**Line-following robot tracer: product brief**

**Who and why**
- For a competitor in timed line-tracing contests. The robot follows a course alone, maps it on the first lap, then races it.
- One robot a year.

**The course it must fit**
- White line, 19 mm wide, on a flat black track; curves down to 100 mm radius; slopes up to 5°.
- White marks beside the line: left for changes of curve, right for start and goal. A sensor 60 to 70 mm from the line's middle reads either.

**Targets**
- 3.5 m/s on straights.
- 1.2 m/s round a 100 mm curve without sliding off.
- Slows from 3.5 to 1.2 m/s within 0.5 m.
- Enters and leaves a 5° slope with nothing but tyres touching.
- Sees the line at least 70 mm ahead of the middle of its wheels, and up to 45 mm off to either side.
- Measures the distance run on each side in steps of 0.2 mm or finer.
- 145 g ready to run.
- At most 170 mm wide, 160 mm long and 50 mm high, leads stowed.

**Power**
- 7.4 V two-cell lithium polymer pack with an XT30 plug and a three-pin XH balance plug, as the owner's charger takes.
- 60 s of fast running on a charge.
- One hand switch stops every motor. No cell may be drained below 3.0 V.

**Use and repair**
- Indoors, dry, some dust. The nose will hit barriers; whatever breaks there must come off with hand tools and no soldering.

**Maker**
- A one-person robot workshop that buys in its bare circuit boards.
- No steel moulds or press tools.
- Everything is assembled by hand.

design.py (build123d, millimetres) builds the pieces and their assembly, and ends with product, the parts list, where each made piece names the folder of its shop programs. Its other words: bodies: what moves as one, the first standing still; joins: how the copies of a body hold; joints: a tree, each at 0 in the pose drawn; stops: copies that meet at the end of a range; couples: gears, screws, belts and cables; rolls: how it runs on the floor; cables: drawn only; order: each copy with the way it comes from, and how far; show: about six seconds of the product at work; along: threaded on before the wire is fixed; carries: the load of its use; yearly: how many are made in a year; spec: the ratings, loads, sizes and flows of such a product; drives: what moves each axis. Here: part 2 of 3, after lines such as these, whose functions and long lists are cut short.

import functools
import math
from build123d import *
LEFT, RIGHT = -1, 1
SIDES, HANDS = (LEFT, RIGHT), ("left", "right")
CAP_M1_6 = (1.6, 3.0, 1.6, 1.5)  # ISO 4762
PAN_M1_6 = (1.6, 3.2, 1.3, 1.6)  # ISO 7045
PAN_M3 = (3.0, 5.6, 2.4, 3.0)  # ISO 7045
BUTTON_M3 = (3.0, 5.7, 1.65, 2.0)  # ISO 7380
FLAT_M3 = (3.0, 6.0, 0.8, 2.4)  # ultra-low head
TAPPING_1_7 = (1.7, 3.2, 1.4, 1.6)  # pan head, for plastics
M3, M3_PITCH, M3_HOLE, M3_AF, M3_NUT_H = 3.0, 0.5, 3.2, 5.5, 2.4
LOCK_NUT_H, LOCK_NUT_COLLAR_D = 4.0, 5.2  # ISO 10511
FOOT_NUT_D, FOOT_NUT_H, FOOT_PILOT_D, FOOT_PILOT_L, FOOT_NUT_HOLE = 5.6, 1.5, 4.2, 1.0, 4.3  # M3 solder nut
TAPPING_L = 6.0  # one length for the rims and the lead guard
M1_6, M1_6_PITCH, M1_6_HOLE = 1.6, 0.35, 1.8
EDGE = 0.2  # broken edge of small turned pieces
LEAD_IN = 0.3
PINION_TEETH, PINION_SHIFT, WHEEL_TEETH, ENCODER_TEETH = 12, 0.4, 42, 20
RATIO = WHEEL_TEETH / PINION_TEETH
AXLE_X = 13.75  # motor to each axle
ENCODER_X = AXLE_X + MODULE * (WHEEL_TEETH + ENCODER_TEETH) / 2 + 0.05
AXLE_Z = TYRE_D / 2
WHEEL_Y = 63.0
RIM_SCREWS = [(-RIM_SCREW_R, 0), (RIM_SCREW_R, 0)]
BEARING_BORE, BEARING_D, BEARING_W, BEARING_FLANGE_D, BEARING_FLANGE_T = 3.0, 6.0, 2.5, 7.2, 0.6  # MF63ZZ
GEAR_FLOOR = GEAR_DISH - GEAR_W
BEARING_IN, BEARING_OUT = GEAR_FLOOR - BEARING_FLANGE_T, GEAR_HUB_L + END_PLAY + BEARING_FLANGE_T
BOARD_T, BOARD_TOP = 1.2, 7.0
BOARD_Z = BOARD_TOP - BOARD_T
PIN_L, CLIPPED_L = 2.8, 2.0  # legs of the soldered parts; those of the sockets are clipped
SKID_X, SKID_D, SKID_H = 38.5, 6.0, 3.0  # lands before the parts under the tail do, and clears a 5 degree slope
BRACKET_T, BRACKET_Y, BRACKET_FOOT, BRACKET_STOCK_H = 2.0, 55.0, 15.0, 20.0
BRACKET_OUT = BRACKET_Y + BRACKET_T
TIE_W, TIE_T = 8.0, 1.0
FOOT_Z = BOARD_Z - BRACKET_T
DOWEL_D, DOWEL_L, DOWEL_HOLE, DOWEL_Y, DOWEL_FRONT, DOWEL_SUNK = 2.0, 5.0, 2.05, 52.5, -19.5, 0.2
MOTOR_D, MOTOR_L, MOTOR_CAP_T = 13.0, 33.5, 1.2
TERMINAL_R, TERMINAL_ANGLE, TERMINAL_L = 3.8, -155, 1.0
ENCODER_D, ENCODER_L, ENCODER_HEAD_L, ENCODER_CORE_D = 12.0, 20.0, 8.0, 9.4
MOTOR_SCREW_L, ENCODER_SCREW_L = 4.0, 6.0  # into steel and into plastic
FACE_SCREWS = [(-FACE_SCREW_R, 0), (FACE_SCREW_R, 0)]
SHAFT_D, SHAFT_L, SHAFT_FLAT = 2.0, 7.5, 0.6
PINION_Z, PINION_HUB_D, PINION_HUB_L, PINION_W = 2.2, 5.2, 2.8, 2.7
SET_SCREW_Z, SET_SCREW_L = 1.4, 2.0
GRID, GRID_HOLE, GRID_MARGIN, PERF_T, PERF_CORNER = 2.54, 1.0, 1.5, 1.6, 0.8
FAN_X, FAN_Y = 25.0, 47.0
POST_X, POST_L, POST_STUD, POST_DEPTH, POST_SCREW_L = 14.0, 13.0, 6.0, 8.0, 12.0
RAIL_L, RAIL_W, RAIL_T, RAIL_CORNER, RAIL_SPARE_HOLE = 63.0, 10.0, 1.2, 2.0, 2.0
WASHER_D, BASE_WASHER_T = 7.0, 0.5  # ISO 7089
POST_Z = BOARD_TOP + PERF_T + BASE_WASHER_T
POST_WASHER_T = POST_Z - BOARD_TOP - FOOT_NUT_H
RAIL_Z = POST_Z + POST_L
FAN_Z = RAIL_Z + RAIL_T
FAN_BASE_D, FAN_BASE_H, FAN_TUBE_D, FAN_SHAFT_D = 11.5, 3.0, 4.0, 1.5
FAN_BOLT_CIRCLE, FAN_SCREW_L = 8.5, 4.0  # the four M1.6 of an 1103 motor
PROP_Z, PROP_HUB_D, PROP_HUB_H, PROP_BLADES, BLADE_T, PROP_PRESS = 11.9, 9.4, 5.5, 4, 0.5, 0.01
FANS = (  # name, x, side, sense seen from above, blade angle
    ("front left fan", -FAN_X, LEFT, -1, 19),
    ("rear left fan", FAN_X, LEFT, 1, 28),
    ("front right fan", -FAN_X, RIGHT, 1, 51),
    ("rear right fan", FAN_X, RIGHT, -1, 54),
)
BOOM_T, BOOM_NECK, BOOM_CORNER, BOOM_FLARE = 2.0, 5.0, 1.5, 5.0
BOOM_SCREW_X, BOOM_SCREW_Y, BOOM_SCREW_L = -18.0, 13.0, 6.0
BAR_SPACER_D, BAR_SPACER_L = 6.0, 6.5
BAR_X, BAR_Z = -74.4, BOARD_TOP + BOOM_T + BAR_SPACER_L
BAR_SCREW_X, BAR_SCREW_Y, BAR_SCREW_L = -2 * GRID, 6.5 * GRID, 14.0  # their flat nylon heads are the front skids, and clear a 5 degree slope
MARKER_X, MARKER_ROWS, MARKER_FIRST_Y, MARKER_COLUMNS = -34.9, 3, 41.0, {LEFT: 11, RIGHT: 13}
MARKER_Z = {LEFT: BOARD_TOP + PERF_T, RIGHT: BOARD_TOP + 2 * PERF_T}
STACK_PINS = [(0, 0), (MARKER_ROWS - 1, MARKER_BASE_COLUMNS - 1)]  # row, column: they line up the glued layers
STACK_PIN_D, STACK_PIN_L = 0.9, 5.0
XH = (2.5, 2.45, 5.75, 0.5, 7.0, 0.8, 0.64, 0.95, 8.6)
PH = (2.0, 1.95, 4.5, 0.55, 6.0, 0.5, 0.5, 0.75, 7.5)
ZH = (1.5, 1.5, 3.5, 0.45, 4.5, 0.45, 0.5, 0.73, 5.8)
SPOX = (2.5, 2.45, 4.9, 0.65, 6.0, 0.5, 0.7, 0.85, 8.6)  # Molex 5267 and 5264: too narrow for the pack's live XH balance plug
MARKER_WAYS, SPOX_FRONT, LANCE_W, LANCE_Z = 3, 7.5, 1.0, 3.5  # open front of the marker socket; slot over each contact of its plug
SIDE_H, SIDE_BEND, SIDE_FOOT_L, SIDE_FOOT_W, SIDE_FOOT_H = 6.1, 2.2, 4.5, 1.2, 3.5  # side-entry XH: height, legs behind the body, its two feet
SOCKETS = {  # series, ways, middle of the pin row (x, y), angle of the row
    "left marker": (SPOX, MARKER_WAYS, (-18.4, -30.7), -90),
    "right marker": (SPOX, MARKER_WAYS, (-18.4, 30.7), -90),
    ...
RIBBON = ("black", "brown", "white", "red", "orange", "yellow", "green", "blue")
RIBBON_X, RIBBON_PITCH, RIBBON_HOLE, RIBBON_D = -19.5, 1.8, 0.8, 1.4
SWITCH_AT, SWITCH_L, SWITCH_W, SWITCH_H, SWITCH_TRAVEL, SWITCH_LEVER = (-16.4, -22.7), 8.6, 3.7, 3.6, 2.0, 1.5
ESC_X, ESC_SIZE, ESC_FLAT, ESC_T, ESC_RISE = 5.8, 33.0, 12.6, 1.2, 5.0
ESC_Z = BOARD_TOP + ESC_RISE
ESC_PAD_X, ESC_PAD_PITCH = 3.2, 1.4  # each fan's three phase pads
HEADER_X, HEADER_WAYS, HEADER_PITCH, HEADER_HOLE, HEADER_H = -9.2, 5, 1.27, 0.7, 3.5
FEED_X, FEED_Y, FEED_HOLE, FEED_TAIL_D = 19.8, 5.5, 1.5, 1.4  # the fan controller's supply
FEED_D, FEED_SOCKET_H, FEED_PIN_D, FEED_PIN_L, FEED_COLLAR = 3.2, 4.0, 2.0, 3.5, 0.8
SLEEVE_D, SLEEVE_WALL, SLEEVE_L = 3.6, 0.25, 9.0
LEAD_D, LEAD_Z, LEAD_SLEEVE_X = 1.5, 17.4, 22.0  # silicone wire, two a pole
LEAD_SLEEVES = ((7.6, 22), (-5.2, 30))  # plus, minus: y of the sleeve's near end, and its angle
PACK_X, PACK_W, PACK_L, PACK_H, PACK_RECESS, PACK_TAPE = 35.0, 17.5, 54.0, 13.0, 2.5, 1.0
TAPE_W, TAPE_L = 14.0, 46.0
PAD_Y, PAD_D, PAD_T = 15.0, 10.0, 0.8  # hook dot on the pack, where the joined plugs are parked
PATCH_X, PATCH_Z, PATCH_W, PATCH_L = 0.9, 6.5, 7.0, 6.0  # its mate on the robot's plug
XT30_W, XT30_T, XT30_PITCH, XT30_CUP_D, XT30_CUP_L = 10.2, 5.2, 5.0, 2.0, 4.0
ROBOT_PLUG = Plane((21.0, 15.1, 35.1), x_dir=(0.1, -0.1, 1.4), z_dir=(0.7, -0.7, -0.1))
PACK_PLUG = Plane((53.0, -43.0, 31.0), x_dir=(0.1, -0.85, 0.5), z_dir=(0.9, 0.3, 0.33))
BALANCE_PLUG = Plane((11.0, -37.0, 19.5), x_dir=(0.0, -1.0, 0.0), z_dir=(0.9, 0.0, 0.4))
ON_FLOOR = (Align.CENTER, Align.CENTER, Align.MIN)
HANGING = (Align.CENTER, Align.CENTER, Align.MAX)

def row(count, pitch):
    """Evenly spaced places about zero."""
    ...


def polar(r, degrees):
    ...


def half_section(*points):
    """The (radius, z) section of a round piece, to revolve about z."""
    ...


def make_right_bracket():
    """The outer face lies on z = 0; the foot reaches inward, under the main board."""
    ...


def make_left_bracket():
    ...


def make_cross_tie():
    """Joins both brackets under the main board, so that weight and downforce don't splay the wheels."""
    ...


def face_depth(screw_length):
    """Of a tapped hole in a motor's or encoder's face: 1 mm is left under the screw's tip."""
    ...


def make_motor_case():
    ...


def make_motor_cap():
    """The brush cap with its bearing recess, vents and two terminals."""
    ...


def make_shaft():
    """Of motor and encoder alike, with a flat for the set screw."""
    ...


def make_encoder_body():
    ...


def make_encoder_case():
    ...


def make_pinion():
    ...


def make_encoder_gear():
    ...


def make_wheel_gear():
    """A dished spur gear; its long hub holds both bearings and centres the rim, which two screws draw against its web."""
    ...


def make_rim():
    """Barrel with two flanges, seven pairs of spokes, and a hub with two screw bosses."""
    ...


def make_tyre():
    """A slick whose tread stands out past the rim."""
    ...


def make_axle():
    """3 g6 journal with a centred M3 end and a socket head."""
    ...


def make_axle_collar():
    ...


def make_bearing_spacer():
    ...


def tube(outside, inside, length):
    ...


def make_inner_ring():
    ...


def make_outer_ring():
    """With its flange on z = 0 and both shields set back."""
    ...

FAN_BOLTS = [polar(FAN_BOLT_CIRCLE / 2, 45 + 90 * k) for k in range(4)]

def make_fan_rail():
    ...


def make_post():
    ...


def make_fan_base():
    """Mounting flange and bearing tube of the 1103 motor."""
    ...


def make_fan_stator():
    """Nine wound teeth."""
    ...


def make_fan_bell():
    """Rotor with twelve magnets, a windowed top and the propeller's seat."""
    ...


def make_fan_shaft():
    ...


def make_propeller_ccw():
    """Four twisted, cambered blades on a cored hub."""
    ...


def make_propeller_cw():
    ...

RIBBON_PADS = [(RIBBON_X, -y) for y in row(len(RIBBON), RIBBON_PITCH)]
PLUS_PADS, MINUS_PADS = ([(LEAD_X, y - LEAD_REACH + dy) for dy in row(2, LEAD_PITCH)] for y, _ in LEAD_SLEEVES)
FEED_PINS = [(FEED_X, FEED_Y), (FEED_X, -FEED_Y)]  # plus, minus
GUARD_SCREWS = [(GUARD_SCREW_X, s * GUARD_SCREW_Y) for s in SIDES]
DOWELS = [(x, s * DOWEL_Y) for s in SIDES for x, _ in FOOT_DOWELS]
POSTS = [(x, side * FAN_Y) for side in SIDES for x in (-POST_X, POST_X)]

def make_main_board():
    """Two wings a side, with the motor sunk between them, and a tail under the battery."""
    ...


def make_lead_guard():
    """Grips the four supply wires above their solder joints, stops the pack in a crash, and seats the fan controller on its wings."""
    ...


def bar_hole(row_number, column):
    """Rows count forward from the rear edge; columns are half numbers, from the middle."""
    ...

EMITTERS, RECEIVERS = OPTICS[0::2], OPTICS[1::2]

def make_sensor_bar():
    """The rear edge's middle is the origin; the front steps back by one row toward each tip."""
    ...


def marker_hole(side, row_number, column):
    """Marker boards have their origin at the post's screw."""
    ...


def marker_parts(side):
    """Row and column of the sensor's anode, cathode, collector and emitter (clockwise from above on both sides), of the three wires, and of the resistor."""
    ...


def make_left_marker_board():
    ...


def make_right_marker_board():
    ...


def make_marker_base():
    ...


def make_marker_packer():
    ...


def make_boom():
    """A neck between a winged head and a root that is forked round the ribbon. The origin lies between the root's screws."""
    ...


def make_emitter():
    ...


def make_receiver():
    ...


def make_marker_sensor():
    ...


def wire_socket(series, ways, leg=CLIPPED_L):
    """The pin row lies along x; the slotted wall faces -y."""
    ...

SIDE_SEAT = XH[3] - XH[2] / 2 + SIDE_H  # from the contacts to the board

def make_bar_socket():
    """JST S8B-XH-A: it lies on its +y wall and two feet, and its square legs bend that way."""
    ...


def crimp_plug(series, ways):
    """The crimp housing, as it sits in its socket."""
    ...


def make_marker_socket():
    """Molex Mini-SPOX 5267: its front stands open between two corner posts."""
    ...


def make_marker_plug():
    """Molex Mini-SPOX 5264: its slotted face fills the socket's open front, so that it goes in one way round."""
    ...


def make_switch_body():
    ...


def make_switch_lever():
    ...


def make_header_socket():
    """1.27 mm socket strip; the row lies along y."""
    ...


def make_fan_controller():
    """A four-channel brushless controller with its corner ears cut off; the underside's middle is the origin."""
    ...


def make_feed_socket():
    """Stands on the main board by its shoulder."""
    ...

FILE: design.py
def make_feed_pin():
    """Hangs under the fan controller by its collar, and plugs into the feed socket."""
    with BuildPart() as pin:
        Cylinder(FEED_PIN_D / 2, FEED_COLLAR + FEED_PIN_L, align=HANGING)
        chamfer(pin.edges().sort_by(Axis.Z)[0], LEAD_IN)
        Cylinder(FEED_D / 2, FEED_COLLAR, align=HANGING)
        Cylinder(FEED_TAIL_D / 2, CLIPPED_L, align=ON_FLOOR)
    return pin.part


def make_plug_sleeve():
    """Heat-shrink tube, shrunk on a solder cup; the wires enter at the far end."""
    r, bore, tight = SLEEVE_D / 2, SLEEVE_D / 2 - SLEEVE_WALL, XT30_CUP_D / 2 - 0.01
    with BuildPart() as skin:
        revolve(half_section((tight, 0), (r - 0.5, 0), (r - 0.2, 1), (r, XT30_CUP_L - 0.5), (r, SLEEVE_L), (bore, SLEEVE_L), (bore, XT30_CUP_L),
                             (tight, XT30_CUP_L)), Axis.Z)
    return skin.part


def make_lead_sleeve():
    """Heat-shrink tube that binds the end of a twisted pair."""
    return tube(SLEEVE_D, 2 * LEAD_D, SLEEVE_L)


def xt30_section(width, thickness):
    """The keyed outline: square at the plus pole, round at the minus pole."""
    with BuildSketch() as section:
        Rectangle(width, thickness)
        fillet(section.vertices().group_by(Axis.X)[0], 0.45 * thickness)
        fillet(section.vertices().group_by(Axis.X)[-1], 0.5)
    return section.sketch


def xt30_grip(length):
    """The ribbed grip with its two solder cups; the rear face is z = 0, plus is at +x."""
    with BuildPart() as grip:
        extrude(xt30_section(XT30_W, XT30_T), length)
        extrude(xt30_section(XT30_W + 0.6, XT30_T + 0.6), 0.8)
        with Locations([(0, s * XT30_T / 2, z) for s in SIDES for z in (1.8, 3.0)]):
            Box(XT30_W - 5, 0.4, 0.5)
        with Locations([(x, 0) for x in row(2, XT30_PITCH)]):
            Cylinder(XT30_CUP_D / 2, XT30_CUP_L, align=HANGING)
    return grip.part


def make_robot_plug():
    with BuildPart() as plug:
        add(xt30_grip(9.6))
        extrude(Pos(0, 0, 4) * xt30_section(XT30_W - 1.2, XT30_T - 1.2), 6, mode=Mode.SUBTRACT)
        with Locations([(x, 0, 4) for x in row(2, XT30_PITCH)]):
            Cylinder(1.0, 4.6, align=ON_FLOOR)
    return plug.part


def make_pack_plug():
    with BuildPart() as plug:
        add(xt30_grip(3.8))
        extrude(xt30_section(XT30_W - 1.3, XT30_T - 1.3), 9.0)
        with Locations((0, 0, 4.6)):
            Box(1.1, XT30_T, 5, align=ON_FLOOR, mode=Mode.SUBTRACT)
        with Locations([(x, 0, 9) for x in row(2, XT30_PITCH)]):
            Hole(1.0, 5)
    return plug.part


def make_battery():
    """Two pouch cells in a clear sleeve, which stands open at both ends."""
    with BuildPart() as pack:
        with BuildSketch(Plane.XZ):
            with Locations((0, PACK_H / 2)):
                RectangleRounded(PACK_W, PACK_H, 2.0)
            with Locations([(s * (PACK_W / 2 + 0.5), PACK_H / 2) for s in SIDES]):
                Circle(0.9, mode=Mode.SUBTRACT)
        extrude(amount=PACK_L / 2, both=True)
        with BuildSketch(Plane.XZ.offset(PACK_L / 2), Plane.XZ.offset(-PACK_L / 2)):
            with Locations((0, PACK_H / 2)):
                RectangleRounded(PACK_W - 2.4, PACK_H - 2.4, 3.0)
        extrude(amount=PACK_RECESS, both=True, mode=Mode.SUBTRACT)
    return pack.part


def make_battery_tape():
    with BuildPart() as tape:
        Box(TAPE_W, TAPE_L, PACK_TAPE, align=ON_FLOOR)
    return tape.part


def make_plug_patch():
    with BuildPart() as patch:
        Box(PATCH_W, PAD_T, PATCH_L, align=(Align.CENTER, Align.MAX, Align.CENTER))
    return patch.part


def make_skid():
    with BuildPart() as skid:
        Cylinder(SKID_D / 2, SKID_H, align=HANGING)
        fillet(skid.edges().sort_by(Axis.Z)[0], SKID_H / 2)
    return skid.part


# ---------------------------------------------------------------- standard parts


def screw(kind, length):
    d, head_d, head_h, key = kind
    with BuildPart() as part:
        Cylinder(head_d / 2, head_h, align=ON_FLOOR)
        fillet(part.edges().sort_by(Axis.Z)[-1], 0.1 * d if kind == CAP_M1_6 else min(0.75 * head_h, 0.25 * head_d))
        point, tip = (0.8 * d, 0.1 * d) if kind == TAPPING_1_7 else (0.12 * d, 0.38 * d)
        revolve(half_section((0, 0), (d / 2, 0), (d / 2, point - length), (tip, -length), (0, -length)), Axis.Z)
        with BuildSketch(Plane.XY.offset(head_h)):
            if kind in (PAN_M1_6, PAN_M3, FLAT_M3, TAPPING_1_7):
                Rectangle(key, key / 4)
                Rectangle(key / 4, key)
            else:
                RegularPolygon(key / 2, 6, major_radius=False)
        extrude(amount=-0.55 * head_h, mode=Mode.SUBTRACT)
    return part.part


def make_set_screw():
    with BuildPart() as part:
        Cylinder(M1_6 / 2, SET_SCREW_L, align=HANGING)
        chamfer(part.edges().sort_by(Axis.Z)[0], EDGE)
        with BuildSketch():
            RegularPolygon(0.35, 6, major_radius=False)
        extrude(amount=-0.8, mode=Mode.SUBTRACT)
    return part.part


def rod(diameter, length, edge=0.0):
    with BuildPart() as part:
        Cylinder(diameter / 2, length, align=ON_FLOOR)
        if edge:
            chamfer(part.edges().filter_by(GeomType.CIRCLE), edge)
    return part.part


def make_foot_nut():
    """Its pilot sits in the main board, and its shoulder is soldered to the top."""
    with BuildPart() as nut:
        Cylinder(FOOT_NUT_D / 2, FOOT_NUT_H, align=ON_FLOOR)
        chamfer(nut.edges().sort_by(Axis.Z)[-1], LEAD_IN)
        Cylinder(FOOT_PILOT_D / 2, FOOT_PILOT_L, align=HANGING)
        Hole(M3 / 2)
    return nut.part


def make_nut():
    r, corner = M3_AF / 2, M3_AF / math.sqrt(3) + 0.02
    with BuildPart() as nut:
        with BuildSketch():
            RegularPolygon(r, 6, major_radius=False)
        extrude(amount=M3_NUT_H)
        chamfered = half_section((M3 / 2, 0), (r - 0.05, 0), (corner, 0.34), (corner, M3_NUT_H - 0.34), (r - 0.05, M3_NUT_H), (M3 / 2, M3_NUT_H))
        revolve(chamfered, Axis.Z, mode=Mode.INTERSECT)
    return nut.part


def make_lock_nut():
    """A nut with a nylon ring under a rolled collar."""
    r = LOCK_NUT_COLLAR_D / 2
    with BuildPart() as nut:
        add(make_nut())
        revolve(half_section((M3 / 2, M3_NUT_H), (r, M3_NUT_H), (r, LOCK_NUT_H - 0.4), (r - 0.4, LOCK_NUT_H), (M3 / 2, LOCK_NUT_H)), Axis.Z)
    return nut.part


# ---------------------------------------------------------------- places

UPSIDE_DOWN = Rot(180, 0, 0)
WHEELS = [(side, x) for side in SIDES for x in (-AXLE_X, AXLE_X)]


def outward(side, x, y):
    """A place on a crosswise axis at axle height, with z pointing out of the robot."""
    return Pos(x, side * y, AXLE_Z) * Rot(-90 * side, 0, 0)


def fan_place(fan, turning=False):
    _, x, side, _, angle = fan
    return Pos(x, side * FAN_Y, FAN_Z) * Rot(0, 0, angle * turning)


def socket_place(name):
    _, _, (x, y), angle = SOCKETS[name]
    return Pos(x, y, BOARD_TOP) * Rot(0, 0, angle)


def marker_place(side, z):
    return Pos(-POST_X, side * FAN_Y, z)


def marker_point(side, row_number, column, z):
    x, y = marker_hole(side, row_number, column)
    return x - POST_X, y + side * FAN_Y, z


def on_bar(r, c):
    x, y = bar_hole(r, c)
    return Pos(BAR_X + x, y, BAR_Z)


WHEEL_PLACES = [outward(side, x, WHEEL_Y) * Rot(0, 0, -180 / WHEEL_TEETH) for side, x in WHEELS]
BEARING_PLACES = [p * end for p in WHEEL_PLACES for end in (Pos(0, 0, BEARING_IN), Pos(0, 0, BEARING_OUT) * UPSIDE_DOWN)]
MOTOR_PLACES = [outward(side, 0, BRACKET_Y) * Rot(0, 0, 180 * (side == RIGHT)) for side in SIDES]
ENCODER_PLACES = [outward(side, ENCODER_X, BRACKET_Y) * Rot(0, 0, 180 * (side == RIGHT)) for side in SIDES]
CAP_PLACES = [outward(side, 0, BRACKET_Y) * Rot(0, 0, -2 * TERMINAL_ANGLE * (side == LEFT)) for side in SIDES]
BAR_SOCKET_PLACE = Location(Plane((BAR_X - GRID_MARGIN + SIDE_BEND, 0, BAR_Z - SIDE_SEAT), x_dir=(0, 1, 0), z_dir=(1, 0, 0)))
PLUG_CUPS = [Pos(x, 0, 0) * UPSIDE_DOWN for x in (XT30_PITCH / 2, -XT30_PITCH / 2)]  # plus, minus
SLEEVE_PLACES = [Pos(LEAD_SLEEVE_X, y, LEAD_Z) * Rot(0, 0, angle) * Rot(-90, 0, 0) for y, angle in LEAD_SLEEVES]
BASE_PLACES = [marker_place(LEFT, BOARD_TOP + PERF_T) * UPSIDE_DOWN, marker_place(RIGHT, BOARD_TOP)]
DOWEL_PLACES = [Pos(x, y, FOOT_Z - TIE_T if x > 0 else BOARD_TOP + PERF_T - DOWEL_SUNK - DOWEL_L) for x, y in DOWELS]


if __name__ == "__main__":
    motor_case, motor_cap, shaft, pinion, set_screw = make_motor_case(), make_motor_cap(), make_shaft(), make_pinion(), make_set_screw()
    encoder_body, encoder_case, encoder_gear = make_encoder_body(), make_encoder_case(), make_encoder_gear()
    wheel_gear, rim, tyre, lock_nut = make_wheel_gear(), make_rim(), make_tyre(), make_lock_nut()
    inner_ring, outer_ring, spacer, collar, axle = make_inner_ring(), make_outer_ring(), make_bearing_spacer(), make_axle_collar(), make_axle()
    rail, post, nut, bar_spacer = make_fan_rail(), make_post(), make_nut(), tube(BAR_SPACER_D, M3_HOLE, BAR_SPACER_L)
    post_washer, base_washer = tube(WASHER_D, M3_HOLE, POST_WASHER_T), tube(WASHER_D, M3_HOLE, BASE_WASHER_T)
    fan_base, fan_stator, fan_bell, fan_shaft = make_fan_base(), make_fan_stator(), make_fan_bell(), make_fan_shaft()
    propeller_cw, propeller_ccw = make_propeller_cw(), make_propeller_ccw()
    emitter, receiver, marker_sensor = make_emitter(), make_receiver(), make_marker_sensor()
    sockets = {(s, n): wire_socket(s, n) for s, n, *_ in SOCKETS.values() if s != SPOX}
    plugs = {(s, n): crimp_plug(s, n) for s, n in sockets}
    marker_socket, marker_plug = make_marker_socket(), make_marker_plug()
    feed_socket, feed_pin, lead_sleeve, plug_sleeve = make_feed_socket(), make_feed_pin(), make_lead_sleeve(), make_plug_sleeve()
    dowel, stack_pin, foot_nut, marker_base = rod(DOWEL_D, DOWEL_L, EDGE), rod(STACK_PIN_D, STACK_PIN_L), make_foot_nut(), make_marker_base()
    motor_screw, encoder_screw = screw(CAP_M1_6, MOTOR_SCREW_L), screw(CAP_M1_6, ENCODER_SCREW_L)
    fan_screw, post_screw = screw(PAN_M1_6, FAN_SCREW_L), screw(BUTTON_M3, POST_SCREW_L)
    boom_screw, bar_screw, tapping_screw = screw(PAN_M3, BOOM_SCREW_L), screw(FLAT_M3, BAR_SCREW_L), screw(TAPPING_1_7, TAPPING_L)
    bar_screw_x = BAR_X + BAR_SCREW_X

    assembly = Compound(children=[
        Pos(0, 0, BOARD_Z) * make_main_board(),  # Main board-1
        Pos(0, -BRACKET_OUT, AXLE_Z) * Rot(0, 0, 180) * Rot(90, 0, 0) * make_left_bracket(),  # Left bracket-1
        Pos(0, BRACKET_OUT, AXLE_Z) * Rot(90, 0, 0) * make_right_bracket(),  # Right bracket-1
        *[p * dowel for p in DOWEL_PLACES],  # Dowel
        Pos(POST_X, 0, FOOT_Z - TIE_T) * Rot(0, 0, 90) * make_cross_tie(),  # Cross tie-1
        Pos(SKID_X, 0, BOARD_Z) * make_skid(),  # Tail skid-1
        *[p * motor_case for p in MOTOR_PLACES],  # Motor case
        *[p * motor_cap for p in CAP_PLACES],  # Motor cap
        *[p * shaft for p in MOTOR_PLACES],  # Motor shaft
        *[p * Pos(0, 0, PINION_Z) * pinion for p in MOTOR_PLACES],  # Pinion
        *[p * Pos(0, SHAFT_FLAT + SET_SCREW_L, PINION_Z + SET_SCREW_Z) * Rot(-90, 0, 0) * set_screw for p in MOTOR_PLACES + ENCODER_PLACES],  # Set screw
        *[p * encoder_body for p in ENCODER_PLACES],  # Encoder body
        *[p * encoder_case for p in ENCODER_PLACES],  # Encoder case
        *[p * shaft for p in ENCODER_PLACES],  # Encoder shaft
        *[p * Pos(0, 0, PINION_Z) * encoder_gear for p in ENCODER_PLACES],  # Encoder gear
        *[p * Pos(x, y, BRACKET_T) * motor_screw for p in MOTOR_PLACES for x, y in FACE_SCREWS],  # Motor screw
        *[p * Pos(x, y, BRACKET_T) * encoder_screw for p in ENCODER_PLACES for x, y in FACE_SCREWS],  # Encoder screw
        *[p * wheel_gear for p in WHEEL_PLACES[:2]],  # Left wheel gear
        *[p * wheel_gear for p in WHEEL_PLACES[2:]],  # Right wheel gear
        *[p * rim for p in WHEEL_PLACES],  # Rim
        *[p * tyre for p in WHEEL_PLACES],  # Tyre
        *[p * Pos(x, y, GEAR_FLOOR) * UPSIDE_DOWN * tapping_screw for p in WHEEL_PLACES for x, y in RIM_SCREWS],  # Rim screw
        *[p * inner_ring for p in BEARING_PLACES],  # Inner ring
        *[p * outer_ring for p in BEARING_PLACES],  # Outer ring
        *[p * Pos(0, 0, BEARING_IN + BEARING_W) * spacer for p in WHEEL_PLACES],  # Bearing spacer
        *[outward(side, x, BRACKET_OUT) * collar for side, x in WHEELS],  # Axle collar
        *[p * Pos(0, 0, BEARING_OUT) * axle for p in WHEEL_PLACES],  # Axle
        *[outward(side, x, BRACKET_Y) * UPSIDE_DOWN * lock_nut for side, x in WHEELS],  # Axle nut
        *[Pos(x, y, POST_Z) * post for x, y in POSTS],  # Post
        *[Pos(x, y, BOARD_TOP) * foot_nut for x, y in POSTS],  # Foot nut
        *[Pos(POST_X, side * FAN_Y, BOARD_TOP + FOOT_NUT_H) * post_washer for side in SIDES],  # Post washer
        *[marker_place(side, BOARD_TOP + PERF_T) * base_washer for side in SIDES],  # Base washer
        *[Pos(x, y, FOOT_Z - TIE_T * (x > 0)) * UPSIDE_DOWN * post_screw for x, y in POSTS],  # Post screw
        *[Pos(0, side * FAN_Y, RAIL_Z) * rail for side in SIDES],  # Fan rail
        *[Pos(x, y, FAN_Z) * nut for x, y in POSTS],  # Nylon nut
        *[fan_place(f) * fan_base for f in FANS],  # Fan base
        *[fan_place(f) * fan_stator for f in FANS],  # Fan stator
        *[fan_place(f, True) * fan_bell for f in FANS],  # Fan bell
        *[fan_place(f, True) * fan_shaft for f in FANS],  # Fan shaft
        *[fan_place(f) * Pos(x, y, -RAIL_T) * UPSIDE_DOWN * fan_screw for f in FANS for x, y in FAN_BOLTS],  # Fan screw
        *[fan_place(f, True) * Pos(0, 0, PROP_Z) * propeller_cw for f in FANS if f[3] < 0],  # Propeller CW
        *[fan_place(f, True) * Pos(0, 0, PROP_Z) * propeller_ccw for f in FANS if f[3] > 0],  # Propeller CCW
        Pos(BOOM_SCREW_X, 0, BOARD_TOP) * make_boom(),  # Boom-1
        *[Pos(BOOM_SCREW_X, side * BOOM_SCREW_Y, BOARD_Z) * UPSIDE_DOWN * boom_screw for side in SIDES],  # Boom screw
        *[Pos(BOOM_SCREW_X, side * BOOM_SCREW_Y, BOARD_TOP + BOOM_T) * nut for side in SIDES],  # Nylon nut
        *[Pos(bar_screw_x, side * BAR_SCREW_Y, BOARD_TOP + BOOM_T) * bar_spacer for side in SIDES],  # Bar spacer
        Pos(BAR_X, 0, BAR_Z) * make_sensor_bar(),  # Sensor bar-1
        *[Pos(bar_screw_x, side * BAR_SCREW_Y, BOARD_TOP) * UPSIDE_DOWN * bar_screw for side in SIDES],  # Bar screw
        *[Pos(bar_screw_x, side * BAR_SCREW_Y, BAR_Z + PERF_T) * nut for side in SIDES],  # Nylon nut
        *[on_bar(r, c) * emitter for r, c in EMITTERS],  # Emitter
        *[on_bar(r, c) * receiver for r, c in RECEIVERS],  # Receiver
        BAR_SOCKET_PLACE * make_bar_socket(),  # Bar socket-1
        BAR_SOCKET_PLACE * crimp_plug(XH, len(RIBBON)),  # Bar plug-1
        *[p * marker_base for p in BASE_PLACES],  # Marker base
        marker_place(LEFT, MARKER_Z[LEFT]) * make_left_marker_board(),  # Left marker board-1
        marker_place(RIGHT, BOARD_TOP + PERF_T) * make_marker_packer(),  # Marker packer-1
        marker_place(RIGHT, MARKER_Z[RIGHT]) * make_right_marker_board(),  # Right marker board-1
        *[Pos(marker_point(side, r, c, (BOARD_TOP + MARKER_Z[side] + PERF_T - STACK_PIN_L) / 2)) * stack_pin for side in SIDES for r, c in STACK_PINS],  # Stack pin
        *[Pos(marker_point(side, 0.5, MARKER_COLUMNS[side] - 2, MARKER_Z[side])) * marker_sensor for side in SIDES],  # Marker sensor
        *[socket_place(f"{hand} marker") * marker_socket for hand in HANDS],  # Marker socket
        *[socket_place(f"{hand} marker") * marker_plug for hand in HANDS],  # Marker plug
        *[socket_place(f"{hand} motor") * sockets[PH, 2] for hand in HANDS],  # Motor socket
        *[socket_place(f"{hand} motor") * plugs[PH, 2] for hand in HANDS],  # Motor plug
        *[socket_place(f"{hand} encoder") * sockets[ZH, 4] for hand in HANDS],  # Encoder socket
        *[socket_place(f"{hand} encoder") * plugs[ZH, 4] for hand in HANDS],  # Encoder plug
        socket_place("log") * sockets[ZH, 3],  # Log socket-1
        socket_place("balance") * sockets[XH, 3],  # Balance socket-1
        Pos(*SWITCH_AT, BOARD_TOP) * make_switch_body(),  # Switch body-1
        Pos(SWITCH_AT[0] - SWITCH_TRAVEL / 2, SWITCH_AT[1], BOARD_TOP) * make_switch_lever(),  # Switch lever-1
        Pos(HEADER_X, 0, BOARD_TOP) * make_header_socket(),  # Header socket-1
        Pos(ESC_X, 0, ESC_Z) * make_fan_controller(),  # Fan controller-1
        *[Pos(x, y, BOARD_TOP) * feed_socket for x, y in FEED_PINS],  # Feed socket
        *[Pos(x, y, ESC_Z) * feed_pin for x, y in FEED_PINS],  # Feed pin
        Pos(0, 0, BOARD_TOP) * make_lead_guard(),  # Lead guard-1
        *[Pos(x, y, BOARD_Z) * UPSIDE_DOWN * tapping_screw for x, y in GUARD_SCREWS],  # Guard screw
        *[p * lead_sleeve for p in SLEEVE_PLACES],  # Lead sleeve
        Location(ROBOT_PLUG) * make_robot_plug(),  # Robot plug-1
        Location(ROBOT_PLUG) * Pos(PATCH_X, -XT30_T / 2, PATCH_Z) * make_plug_patch(),  # Plug patch-1
        *[Location(ROBOT_PLUG) * cup * plug_sleeve for cup in PLUG_CUPS],  # Plug sleeve
        Pos(PACK_X, 0, BOARD_TOP) * make_battery_tape(),  # Battery tape-1
        Pos(PACK_X, 0, BOARD_TOP + PACK_TAPE) * make_battery(),  # Battery-1
        Pos(PACK_X, PAD_Y, BOARD_TOP + PACK_TAPE + PACK_H) * rod(PAD_D, PAD_T),  # Pack pad-1
        Location(PACK_PLUG) * make_pack_plug(),  # Pack plug-1
        Location(PACK_PLUG) * PLUG_CUPS[0] * plug_sleeve,  # Plus sleeve-1
        Location(PACK_PLUG) * PLUG_CUPS[1] * plug_sleeve,  # Plug sleeve-3
        Location(BALANCE_PLUG) * plugs[XH, 3],  # Balance plug-1
    ])

# ---------------------------------------------------------------- product


def copies(piece, *numbers):
    return [f"{piece}-{n}" for n in numbers]


def made(piece, material, finish, folder=None, **more):
    return {piece: {"folder": folder or piece.lower().replace(" ", "_"), "material": material, "finish": finish, **more}}


def bought(piece, name, material=None, finish=None, grams=None, **more):
    facts = {"material": material, "finish": finish, "grams": grams}
    return {piece: {"bought": name, **{k: v for k, v in facts.items() if v}, **more}}


def thread(d, pitch, start, end, male=False):
    return {"male": male, "d": d, "pitch": pitch, "from": list(start), "to": list(end)}


MOTOR = "coreless DC motor Homare 21S, 13 x 33, 7.4 V 10 W, 2 mm shaft with flat"
ENCODER = "incremental rotary encoder 12 x 20, 3.3 V, 300 pulses"
FAN_MOTOR = "brushless outrunner motor 1103, 8000 KV, 7.4 V 25 W"
BEARING = "flanged ball bearing MF63ZZ 3x6x2.5"
SWITCH = "slide switch SS12D00, 0.3 A"
TAPPING_SCREW = f"TAPPING {TAPPING_1_7[0]:g}x{TAPPING_L:g}"
WHITE, BLACK, TAN, YELLOW = "#f1efe6 plastic", "#141414 plastic", "#dcc07a plastic", "#f2c21b plastic"
MOTOR_THREADS, ENCODER_THREADS = ([thread(M1_6, M1_6_PITCH, (x, y, 0), (x, y, -face_depth(length))) for x, y in FACE_SCREWS]
                                  for length in (MOTOR_SCREW_L, ENCODER_SCREW_L))

PIECES = {
    **made("Main board", "FR4", WHITE),
    **made("Sensor bar", "FR4", TAN),
    **made("Left marker board", "FR4", TAN),
    **made("Right marker board", "FR4", TAN),
    **made("Marker base", "FR4", TAN),
    **made("Marker packer", "FR4", TAN),
    **made("Left bracket", "aluminium 6063-T6", "aluminium"),
    **made("Right bracket", "aluminium 6063-T6", "aluminium"),
    **made("Pinion", "brass C360", "brass"),
    **made("Encoder gear", "aluminium 6061-T6", "aluminium"),
    **made("Left wheel gear", "acetal (POM)", "#e6dfc2 plastic", "wheel_gear"),
    **made("Right wheel gear", "acetal (POM)", YELLOW, "wheel_gear"),
    **made("Rim", "PA12", "#e9e7dc plastic"),
    **made("Tyre", "rubber NR", "black rubber"),
    **made("Axle", "free-cutting steel 11SMnPb30", "blackened steel"),
    **made("Axle collar", "aluminium 6061-T6", "aluminium"),
    **made("Bearing spacer", "aluminium 6061-T6", "aluminium"),
    **made("Fan rail", "FR4", "#2b2c28 plastic"),
    **made("Cross tie", "phenolic laminate", "#2b2c28 plastic"),
    **made("Boom", "plywood", "white paint"),
    **made("Lead guard", "PA12", BLACK),
    **bought("Motor case", MOTOR, "steel", "nickel", 14.2, threads=MOTOR_THREADS),
    **bought("Motor cap", MOTOR, "PA6", "#e4e0c8 plastic", 0.3),
    **bought("Motor shaft", MOTOR, "steel", "steel", 0.3),
    **bought("Encoder body", ENCODER, "PBT-GF30", BLACK, 2.2, threads=ENCODER_THREADS),
    **bought("Encoder case", ENCODER, "aluminium", "aluminium", 1.0),
    **bought("Encoder shaft", ENCODER, "steel", "steel", 0.3),
    **bought("Inner ring", BEARING, "bearing steel 100Cr6", "steel", 0.1),
    **bought("Outer ring", BEARING, "bearing steel 100Cr6", "steel", 0.24),
    **bought("Fan base", FAN_MOTOR, "aluminium", "black paint", 0.7, threads=[thread(M1_6, M1_6_PITCH, (x, y, 0), (x, y, FAN_BASE_H)) for x, y in FAN_BOLTS]),
    **bought("Fan stator", FAN_MOTOR, "copper", "copper", 1.2),
    **bought("Fan bell", FAN_MOTOR, "aluminium", "black paint", 1.2),
    **bought("Fan shaft", FAN_MOTOR, "steel", "steel", 0.2),
    **bought("Propeller CW", "propeller 43 mm, 4 blades, 1.5 mm bore, clockwise", "PC", "#93246e plastic", 0.7),
    **bought("Propeller CCW", "propeller 43 mm, 4 blades, 1.5 mm bore, anticlockwise", "PC", "#93246e plastic", 0.7),
    **bought("Fan controller", "4-in-1 brushless speed controller, 7.4 V, 4 x 12 A", "FR4", "#1b1b1d plastic", 3.0),
    **bought("Battery", "lithium polymer battery 2S 7.4 V 300 mAh 75C", "PET", "#8e9089 plastic", 16.5),
    **bought("Battery tape", f"self-adhesive hook-and-loop tape {TAPE_W:g} x {TAPE_L:g}", "PA6", BLACK, 0.4),
    **bought("Pack pad", f"self-adhesive hook dot {PAD_D:g} mm", "PA6", "#3a3a32 plastic"),
    **bought("Plug patch", f"self-adhesive loop tape {PATCH_W:g} x {PATCH_L:g}", "PA6", BLACK),
    **bought("Tail skid", f"self-adhesive nylon glide {SKID_D:g} x {SKID_H:g}", "PA6", WHITE),
    **bought("Feed socket", "board socket for a 2 mm power pin, 15 A", "brass", "brass"),
    **bought("Feed pin", "shouldered power pin 2 mm, 15 A", "brass", "brass"),
    **bought("Stack pin", f"solder pin {STACK_PIN_D:g} x {STACK_PIN_L:g}", "brass", "tin"),
    **bought("Robot plug", "battery connector XT30U-M, 7.4 V DC 15 A", "PA6", YELLOW, 0.8),
    **bought("Pack plug", "battery connector XT30U-F, 7.4 V DC 15 A", "PA6", YELLOW, 0.8),
    **bought("Balance plug", "balance plug JST XHP-3", "PA6", WHITE, 0.3),
    **bought("Lead sleeve", "heat-shrink tube 4.8 x 9, black", "LDPE", BLACK),
    **bought("Plug sleeve", "heat-shrink tube 3.2 x 9, black", "LDPE", BLACK),
    **bought("Plus sleeve", "heat-shrink tube 3.2 x 9, red", "LDPE", "#e0443c plastic"),
    **bought("Emitter", "infrared LED 5 mm, flat top, 1.3 V 0.02 W", "PC", "clear", 0.2),
    **bought("Receiver", "phototransistor 5 mm with daylight filter", "PC", BLACK, 0.25),

    **bought("Marker sensor", "reflective sensor LBR-127HLD", "PC", BLACK, 0.3),
    **bought("Bar socket", "socket JST S8B-XH-A", "PA6", WHITE),
    **bought("Bar plug", "plug JST XHP-8", "PA6", WHITE),
    **bought("Marker socket", "socket Molex Mini-SPOX 5267-03A", "PA6", WHITE),
    **bought("Marker plug", "plug Molex Mini-SPOX 5264-03", "PA6", WHITE),
    **bought("Motor socket", "socket JST B2B-PH-K, 2 A", "PA6", WHITE),
    **bought("Motor plug", "plug JST PHR-2, 2 A", "PA6", WHITE),
    **bought("Encoder socket", "socket JST B4B-ZR", "PA6", WHITE),
    **bought("Encoder plug", "plug JST ZHR-4", "PA6", WHITE),
    **bought("Log socket", "socket JST B3B-ZR", "PA6", "#eec4c0 plastic"),
    **bought("Balance socket", "socket JST B3B-XH-A", "PA6", WHITE),
    **bought("Header socket", "socket strip 1 x 5, 1.27 mm", "PA6", BLACK),
    **bought("Switch body", SWITCH, "PA6", "nickel", 0.3),
    **bought("Switch lever", SWITCH, "PA6", BLACK, 0.05),
    **bought("Post", f"nylon hexagon spacer M3 x {POST_L:g}, male-female", "PA6", WHITE,
             threads=[thread(M3, M3_PITCH, (0, 0, 0), (0, 0, POST_DEPTH)), thread(M3, M3_PITCH, (0, 0, POST_L), (0, 0, POST_L + POST_STUD), True)]),
    **bought("Post washer", f"nylon washer {M3_HOLE:g} x {WASHER_D:g} x {POST_WASHER_T:.1f}", "PA6", WHITE),
    **bought("Base washer", f"nylon washer {M3_HOLE:g} x {WASHER_D:g} x {BASE_WASHER_T:g}", "PA6", WHITE),
    **bought("Bar spacer", "nylon spacer 3.2 x 6 x 6.5", "PA6", WHITE),
    **bought("Post screw", f"ISO7380 M3x{POST_SCREW_L:g}", "aluminium 7075-T6", "aluminium", 0.31),  # the nylon post locks it
    **bought("Foot nut", f"surface-mount solder nut M3, {FOOT_NUT_D:g} x {FOOT_NUT_H:g}", "steel", "tin",  # clamps the drive, whether the post is on or not
             threads=[thread(M3, M3_PITCH, (0, 0, -FOOT_PILOT_L), (0, 0, FOOT_NUT_H))]),
    **bought("Dowel", f"ISO2338 {DOWEL_D:g}x{DOWEL_L:g}"),
    **bought("Guard screw", TAPPING_SCREW),
    **bought("Motor screw", f"ISO4762 M1.6x{MOTOR_SCREW_L:g} with locking patch"),
    **bought("Encoder screw", f"ISO4762 M1.6x{ENCODER_SCREW_L:g} with locking patch"),
    **bought("Fan screw", f"ISO7045 M1.6x{FAN_SCREW_L:g} with locking patch", finish="blackened steel"),
    **bought("Set screw", f"ISO4026 M1.6x{SET_SCREW_L:g} with locking patch"),
    **bought("Rim screw", TAPPING_SCREW),
    **bought("Boom screw", f"ISO7045 M3x{BOOM_SCREW_L:g}", "PA6", WHITE, 0.1),
    **bought("Bar screw", f"nylon ultra-low head screw M3 x {BAR_SCREW_L:g}", "PA6", WHITE, 0.14,
             threads=[thread(M3, M3_PITCH, (0, 0, 0), (0, 0, -BAR_SCREW_L), True)]),
    **bought("Nylon nut", "ISO4032 M3", "PA6", WHITE, 0.05),
    **bought("Axle nut", "ISO10511 M3", "aluminium 7075-T6", "aluminium", 0.17),
}


WHEEL_NAMES = [f"{hand} {end} wheel" for hand in HANDS for end in ("front", "rear")]
WHEEL_GEARS = copies("Left wheel gear", 1, 2) + copies("Right wheel gear", 1, 2)
PROPELLERS = ["Propeller CW-1", "Propeller CCW-1", "Propeller CCW-2", "Propeller CW-2"]
ROLLING = [0, -1, 0]  # a wheel that turns forward

BODIES, JOINTS, COUPLES, DRIVES, JOINS = {"chassis": ["Main board-1"]}, [], [], [], []


def hinge(name, members, at, axis):
    BODIES[name] = members
    JOINTS.append({"name": name, "type": "hinge", "on": "chassis", "moves": name, "at": list(at), "axis": axis})


for n, (name, gear, (side, x)) in enumerate(zip(WHEEL_NAMES, WHEEL_GEARS, WHEELS), 1):
    rings = copies("Outer ring", 2 * n - 1, 2 * n)
    hinge(name, [gear, f"Rim-{n}", f"Tyre-{n}", *copies("Rim screw", 2 * n - 1, 2 * n), *rings], (x, side * WHEEL_Y, AXLE_Z), ROLLING)
    JOINS += [[gear, ring, "press"] for ring in rings] + [[f"Tyre-{n}", f"Rim-{n}", "glue"]]

for n, (hand, side) in enumerate(zip(HANDS, SIDES), 1):
    front, rear = WHEEL_GEARS[2 * n - 2:2 * n]
    hinge(f"{hand} motor", [f"Motor shaft-{n}", f"Pinion-{n}", f"Set screw-{n}"], (0, side * BRACKET_Y, AXLE_Z), ROLLING)
    hinge(f"{hand} encoder", [f"Encoder shaft-{n}", f"Encoder gear-{n}", f"Set screw-{n + 2}"], (ENCODER_X, side * BRACKET_Y, AXLE_Z), ROLLING)
    COUPLES += [
        {"follows": f"{hand} motor", "drive": f"{hand} front wheel", "ratio": -RATIO, "between": [f"Pinion-{n}", front]},
        {"follows": f"{hand} rear wheel", "drive": f"{hand} motor", "ratio": -1 / RATIO, "between": [rear, f"Pinion-{n}"]},
        {"follows": f"{hand} encoder", "drive": f"{hand} rear wheel", "ratio": -WHEEL_TEETH / ENCODER_TEETH, "between": [f"Encoder gear-{n}", rear]},
    ]
    # 3 mN m rated and 5.1 at the bridge's limit of 1.47 A, through 3.5 to 1 at 90%; 2,940 rpm is 4 m/s
    # The limit keeps all four tyres down: 2.5 N of drive, 14.3 mm under the centre of mass, lift 35 N mm; weight and downforce hold 40
    # Both wheels of the side share this torque; it is listed at the front one
    DRIVES.append({"joint": f"{hand} front wheel", "by": [f"Motor case-{n}", f"Motor shaft-{n}"], "rated": 0.0095, "peak": 0.016, "speed": 17600})
    JOINS += [[f"Marker sensor-{n}", f"{hand.title()} marker board-1", "solder"]]
    JOINS += [[f"Dowel-{k}", f"{hand.title()} bracket-1", "press"] for k in (2 * n - 1, 2 * n)]
    JOINS += [[f"Stack pin-{k}", layer, "solder"] for k in (2 * n - 1, 2 * n) for layer in (f"Marker base-{n}", f"{hand.title()} marker board-1")]
    JOINS += [[f"Feed socket-{n}", "Main board-1", "solder"], [f"Feed pin-{n}", "Fan controller-1", "solder"]]
    JOINS += [[f"Feed pin-{n}", f"Feed socket-{n}", "press"]]  # plugged in by hand, and held by its contacts
    for kind in ("Marker", "Motor", "Encoder"):
        JOINS += [[f"{kind} socket-{n}", "Main board-1", "solder"]]
        JOINS += [[f"{kind} plug-{n}", f"{kind} socket-{n}", "press"]]  # plugged in by hand, and held by its contacts

for n, ((name, x, side, sense, _), propeller) in enumerate(zip(FANS, PROPELLERS), 1):
    hinge(name, [f"Fan shaft-{n}", f"Fan bell-{n}", propeller], (x, side * FAN_Y, FAN_Z), [0, 0, sense])
    # 1.2 mN m an ampere over 0.4 A of idling: 2.5 A at 45,000 rpm and 0.35 N of thrust, 3 A to speed up
    DRIVES.append({"joint": name, "by": [f"Fan base-{n}", f"Fan shaft-{n}"], "rated": 0.0025, "peak": 0.003, "speed": 270000})
    JOINS.append([propeller, f"Fan shaft-{n}", "press"])  # its own thrust keeps it on the bell's seat

BODIES["switch"] = ["Switch lever-1"]
JOINTS.append({"name": "power switch", "type": "slide", "on": "chassis", "moves": "switch", "at": [*SWITCH_AT, BOARD_TOP + SWITCH_H],
               "axis": [1, 0, 0], "range": [0, SWITCH_TRAVEL], "holds_by": ["Switch body-1", "Switch lever-1"]})

BAR_OPTICS = copies("Emitter", *range(1, len(EMITTERS) + 1)) + copies("Receiver", *range(1, len(RECEIVERS) + 1))
JOINS += [[part, "Sensor bar-1", "solder"] for part in BAR_OPTICS + ["Bar socket-1"]]
JOINS += [[part, "Main board-1", "solder"] for part in ("Log socket-1", "Balance socket-1", "Switch body-1", "Header socket-1", *copies("Foot nut", 1, 2, 3, 4))]
JOINS += [
    ["Bar plug-1", "Bar socket-1", "press"], ["Fan controller-1", "Header socket-1", "press"],  # plugged in by hand
    ["Left marker board-1", "Marker base-1", "glue"], ["Marker packer-1", "Marker base-2", "glue"], ["Right marker board-1", "Marker packer-1", "glue"],
    ["Tail skid-1", "Main board-1", "glue"], ["Pack pad-1", "Battery-1", "glue"], ["Plug patch-1", "Robot plug-1", "glue"],
    ["Battery tape-1", "Main board-1", "glue"], ["Battery-1", "Battery tape-1", "glue"],  # two glued halves that part for charging
    ["Plug sleeve-1", "Robot plug-1", "crimp"], ["Plug sleeve-2", "Robot plug-1", "crimp"],  # shrunk on by heat
    ["Plus sleeve-1", "Pack plug-1", "crimp"], ["Plug sleeve-3", "Pack plug-1", "crimp"],  # shrunk on by heat
]

# ---------------------------------------------------------------- wiring

UP, DOWN, LEFTWARD, BACKWARD = Vector(0, 0, 1), Vector(0, 0, -1), Vector(0, -1, 0), Vector(1, 0, 0)
COLOURS = {"black": "#202020", "brown": "#8a5a34", "white": "#f0eee6", "red": "#e0443c", "orange": "#f08030", "yellow": "#f0dc3c",
           "green": "#4cb870", "blue": "#2c64c0", "purple": "#703890", "grey": "#3c3e3c"}

# Each loom follows one Bezier curve: the reach of its first direction, its control points, and the reach of its last direction.
# Ways that both sides share are given for the right side.
WAYS = {
    "ribbon": (10.5, [(-34.5, 0, 5.5), (-33.5, 0, 16)], 12.5),
    "left marker": (7.5, [(-31.5, -38, 18), (-26.5, -51, 7.5), (-23.5, -43.5, 28.5)], 9),
    "right marker": (9, [(-30, 36, 12), (-13.5, 16.5, 11.5), (-58, 41.5, 42.5), (1.5, 29.5, 36.5)], 8),
    "motor plus": (5, [(6, 11, 16.5)], 8.5),
    "motor minus": (6, [(7.5, 9, 22.5)], 13.5),
    "encoder": (7.5, [(21.5, 27, 21.5)], 7),
    "front fan": (6, [(-10.5, 32, 10.5), (-4, 54, 29.5), (20, 58.5, 19.5), (11.5, 29, 12.5)], 16.5),
    "rear fan": (5.5, [(15.5, 26, 30.5), (15, 22.5, 22.5)], 4.5),
    "supply plus": (5.5, [(-0.5, 34.5, 40.5), (14.5, 31.5, 2.5)], 8),
    "supply minus": (11.5, [(1.5, 18, 19), (7.5, 23, 27)], 6.5),
    "supply tail": (3.1, [], 3.0),
    # The pack's leads are 55 long, so that the joined plugs reach its hook dot, clear of the blades; their slack hangs behind the fan
    "pack plus": (10.5, [(47, -35, 6), (60, -33, 40), (22.5, -22.5, 35.5)], 17),
    "pack minus": (14, [(57, -28, -2.5), (38, -59.5, 17), (43, -43.5, 3)], 21.5),
    "balance": (5.5, [(32.5, -32.5, 19.5)], 6.5),
}


def loom(way, d, colours, starts, leaves, ends, arrives, side=RIGHT, turns=0):
    """Wires that lie side by side, fan out to their terminals at both ends, and may be twisted."""
    first, controls, last = WAYS[way]
    starts, ends, leaves, arrives = [Vector(p) for p in starts], [Vector(p) for p in ends], leaves.normalized(), arrives.normalized()
    a, b = (starts[0] + starts[-1]) / 2, (ends[0] + ends[-1]) / 2
    path = Edge.make_bezier(a, a + leaves * first, *[(x, side * y, z) for x, y, z in controls], b - arrives * last, b)
    count, spread_a, spread_b = max(8, round(path.length / 2.5)), starts[-1] - starts[0], ends[-1] - ends[0]
    places, tangents = ([at(k / count) for k in range(count + 1)] for at in (path.position_at, path.tangent_at))
    shifts = [Vector()] * (count + 1)
    if len(colours) > 1:
        across = [spread_a]
        for along in tangents:
            across.append((across[-1] - along * across[-1].dot(along)).normalized())
        twist, close = across[-1].get_signed_angle(spread_b, arrives) + 360 * turns, d * (len(colours) - 1)
        for k, along in enumerate(tangents):
            width = close + (spread_a.length - close) * ease(1 - 2 * k / count) + (spread_b.length - close) * ease(2 * k / count - 1)
            shifts[k] = across[k + 1].rotate(Axis((0, 0, 0), along), twist * ease(k / count)) * width
    return [cable(d, colour, [place + shift * share for place, shift in zip(places, shifts)], leaves, arrives)
            for colour, share in zip(colours, row(len(colours), 1 / max(1, len(colours) - 1)))]


def ease(t):
    t = max(t, 0)
    return t * t * (3 - 2 * t)


def cable(d, colour, points, leaves, arrives):
    through = [["chassis", [round(v, 2) for v in p]] for p in points]
    through[0].append([round(v, 2) for v in leaves])
    through[-1].append([round(v, 2) for v in arrives])
    return {"d": d, "finish": f"{COLOURS[colour]} plastic", "through": through}


def spot(place, x=0.0, y=0.0, z=0.0):
    return (place * Pos(x, y, z)).position


def heading(place):
    return spot(place, z=1) - spot(place)


def plug_tops(place, series, ways):
    return [spot(place, x, series[3], series[8] - 1) for x in row(ways, series[0])]


def into_sleeve(wires, end, depth):
    """Leads the first (0) or last (-1) end of the wires straight on, to the solder joint inside a sleeve or under the guard."""
    for wire in wires:
        mouth = wire["through"][end]
        direction = mouth.pop()
        joint = ["chassis", [round(p + v * (depth if end else -depth), 2) for p, v in zip(mouth[1], direction)], direction]
        wire["through"].insert(len(wire["through"]) if end else 0, joint)
    return wires


def supply_pair(way, colour, cup, sleeve, pads):
    """Two twisted wires from a solder cup of the robot's plug, through their sleeve and the lead guard, into the main board."""
    def pair(place, z):
        return [spot(place, y=y, z=z) for y in row(2, LEAD_D)]

    wires = loom(way, LEAD_D, 2 * [colour], pair(cup, SLEEVE_L), heading(cup), pair(sleeve, SLEEVE_L), -heading(sleeve), turns=1)
    tails = loom("supply tail", LEAD_D, 2 * [colour], pair(sleeve, 0), -heading(sleeve), [(x, y, ESC_Z) for x, y in pads], DOWN)
    for wire, tail in zip(into_sleeve(wires, 0, SLEEVE_L - XT30_CUP_L), into_sleeve(tails, -1, ESC_RISE)):
        wire["through"] += tail["through"]
    return wires


def pack_lead(way, colour, x, cup):
    wires = loom(way, 2.2, [colour], [(x, PACK_END, 16.5)], LEFTWARD, [spot(cup, z=SLEEVE_L)], -heading(cup))
    return into_sleeve(wires, -1, SLEEVE_L - XT30_CUP_L)


def side_wiring(n, hand, side, marker_colours):
    """Marker, motor, encoder and fan wires of one side."""
    inward = LEFTWARD * side

    def plug(kind, series, ways):
        return plug_tops(socket_place(f"{hand} {kind}"), series, ways)[::-side]

    pads = [marker_point(side, r, c, MARKER_Z[side] + PERF_T) for r, c in marker_parts(side)[1]]
    wires = loom(f"{hand} marker", 1.3, marker_colours, pads, inward + UP * 0.8, plug("marker", SPOX, MARKER_WAYS), DOWN)
    for pole, colour, angle, end in zip(("plus", "minus"), ("red", "black"), (0, 180), plug("motor", PH, 2)):
        terminal = spot(CAP_PLACES[n], *polar(TERMINAL_R, TERMINAL_ANGLE + angle), -MOTOR_L - TERMINAL_L)
        wires += loom(f"motor {pole}", 1.0, [colour], [terminal], inward + BACKWARD, [end], DOWN, side)
    leads = [(ENCODER_X + x, side * (BRACKET_Y - ENCODER_L + 1), AXLE_Z) for x in row(4, -1.2)]
    wires += loom("encoder", 0.8, 2 * ("red", "black")[::side], leads, inward, plug("encoder", ZH, 4), DOWN, side)
    for way, end in (("front fan", -1), ("rear fan", 1)):
        out, across = Vector(-end * 0.6, -side * 0.8, 0), Vector(0.8, -end * side * 0.6, 0)
        exits = [Vector(end * FAN_X, side * FAN_Y, FAN_Z + FAN_BASE_H / 2) + out * FAN_BASE_D / 2 + across * shift for shift in row(3, 1.15)]
        pads = [(ESC_X + end * ESC_PAD_X + x, side * (ESC_SIZE / 2 - 1.2), ESC_Z + ESC_T + 0.3) for x in row(3, ESC_PAD_PITCH)]
        wires += loom(way, 1.1, ("yellow", "black", "red"), exits, out, pads, DOWN if end < 0 else DOWN + inward, side)
    return wires


ROBOT_CUPS = [Location(ROBOT_PLUG) * cup for cup in PLUG_CUPS]
PACK_CUPS = [Location(PACK_PLUG) * cup for cup in PLUG_CUPS]
PACK_END = PACK_RECESS - PACK_L / 2

# Supply rails
#   PACK  7.4 V, 12 A running and 15.3 A peak: battery, XT30 pair (the isolator; 15 A, 30 in bursts), twisted wires
#         its minus passes Q2 and Q3, which U6 opens when either cell falls under 3.0 V; they stay open until the switch has been off
#         the slide switch opens Q1 and Q4 together, which cuts all six drives and the logic
#   VFAN  7.4 V, 12 A peak: PACK through the 15 A fuse F1 and Q1
#   VM    7.4 V, 3.3 A peak: PACK through the 5 A fuse F2 and Q4; the processor reads it through a divider, and ends the run before U6 has to
#   +5V   0.3 A from U2;  +3V3  0.3 A from U3: processor, gyro, memory, encoders, emitters
# Loads
#   drive motors, 1.47 A peak each: H-bridges on VM with gate drivers U7 and U8, PH plugs, red and black wires; they brake through the bridges
#   fan motors, 3 A peak each: fan controller on VFAN by the feed pins, three phase wires each; its four signals, pulled low, come up through the header
#   encoders: timer inputs of U1, ZH plugs, four wires each: +3V3, A, B and GND from pin 1, the same on both sides
#   six line sensors: analogue inputs of U1, the eight-wire ribbon;  marker sensors: analogue inputs of U1, Mini-SPOX plugs, three wires each
CABLES = [
    *loom("ribbon", RIBBON_D, RIBBON, plug_tops(BAR_SOCKET_PLACE, XH, len(RIBBON))[::-1], BACKWARD, [(x, y, BOARD_TOP) for x, y in RIBBON_PADS], DOWN),
    *side_wiring(0, "left", LEFT, ("orange", "red", "yellow")),
    *side_wiring(1, "right", RIGHT, ("green", "blue", "purple")),
    *supply_pair("supply plus", "red", ROBOT_CUPS[0], SLEEVE_PLACES[0], PLUS_PADS),
    *supply_pair("supply minus", "grey", ROBOT_CUPS[1], SLEEVE_PLACES[1], MINUS_PADS),
    *pack_lead("pack plus", "red", PACK_X - 2, PACK_CUPS[0]),
    *pack_lead("pack minus", "black", PACK_X + 3, PACK_CUPS[1]),
    *loom("balance", 0.9, ("red", "orange", "white"), [(PACK_X - 4 + x, PACK_END, 12) for x in row(3, 1.2)], LEFTWARD,
          plug_tops(Location(BALANCE_PLUG), XH, 3)[::-1], -BALANCE_PLUG.z_dir),
]

# ---------------------------------------------------------------- order of assembly


def put(names, way=None, travel=20):
    names = [names] if isinstance(names, str) else names
    return {"put": names, "from": [round(v, 4) for v in way], "travel": travel} if way else {"put": names}


def group(name, steps, way, travel=30):
    return [{"group": name, "steps": steps}, put(f"@{name}", way, travel)]
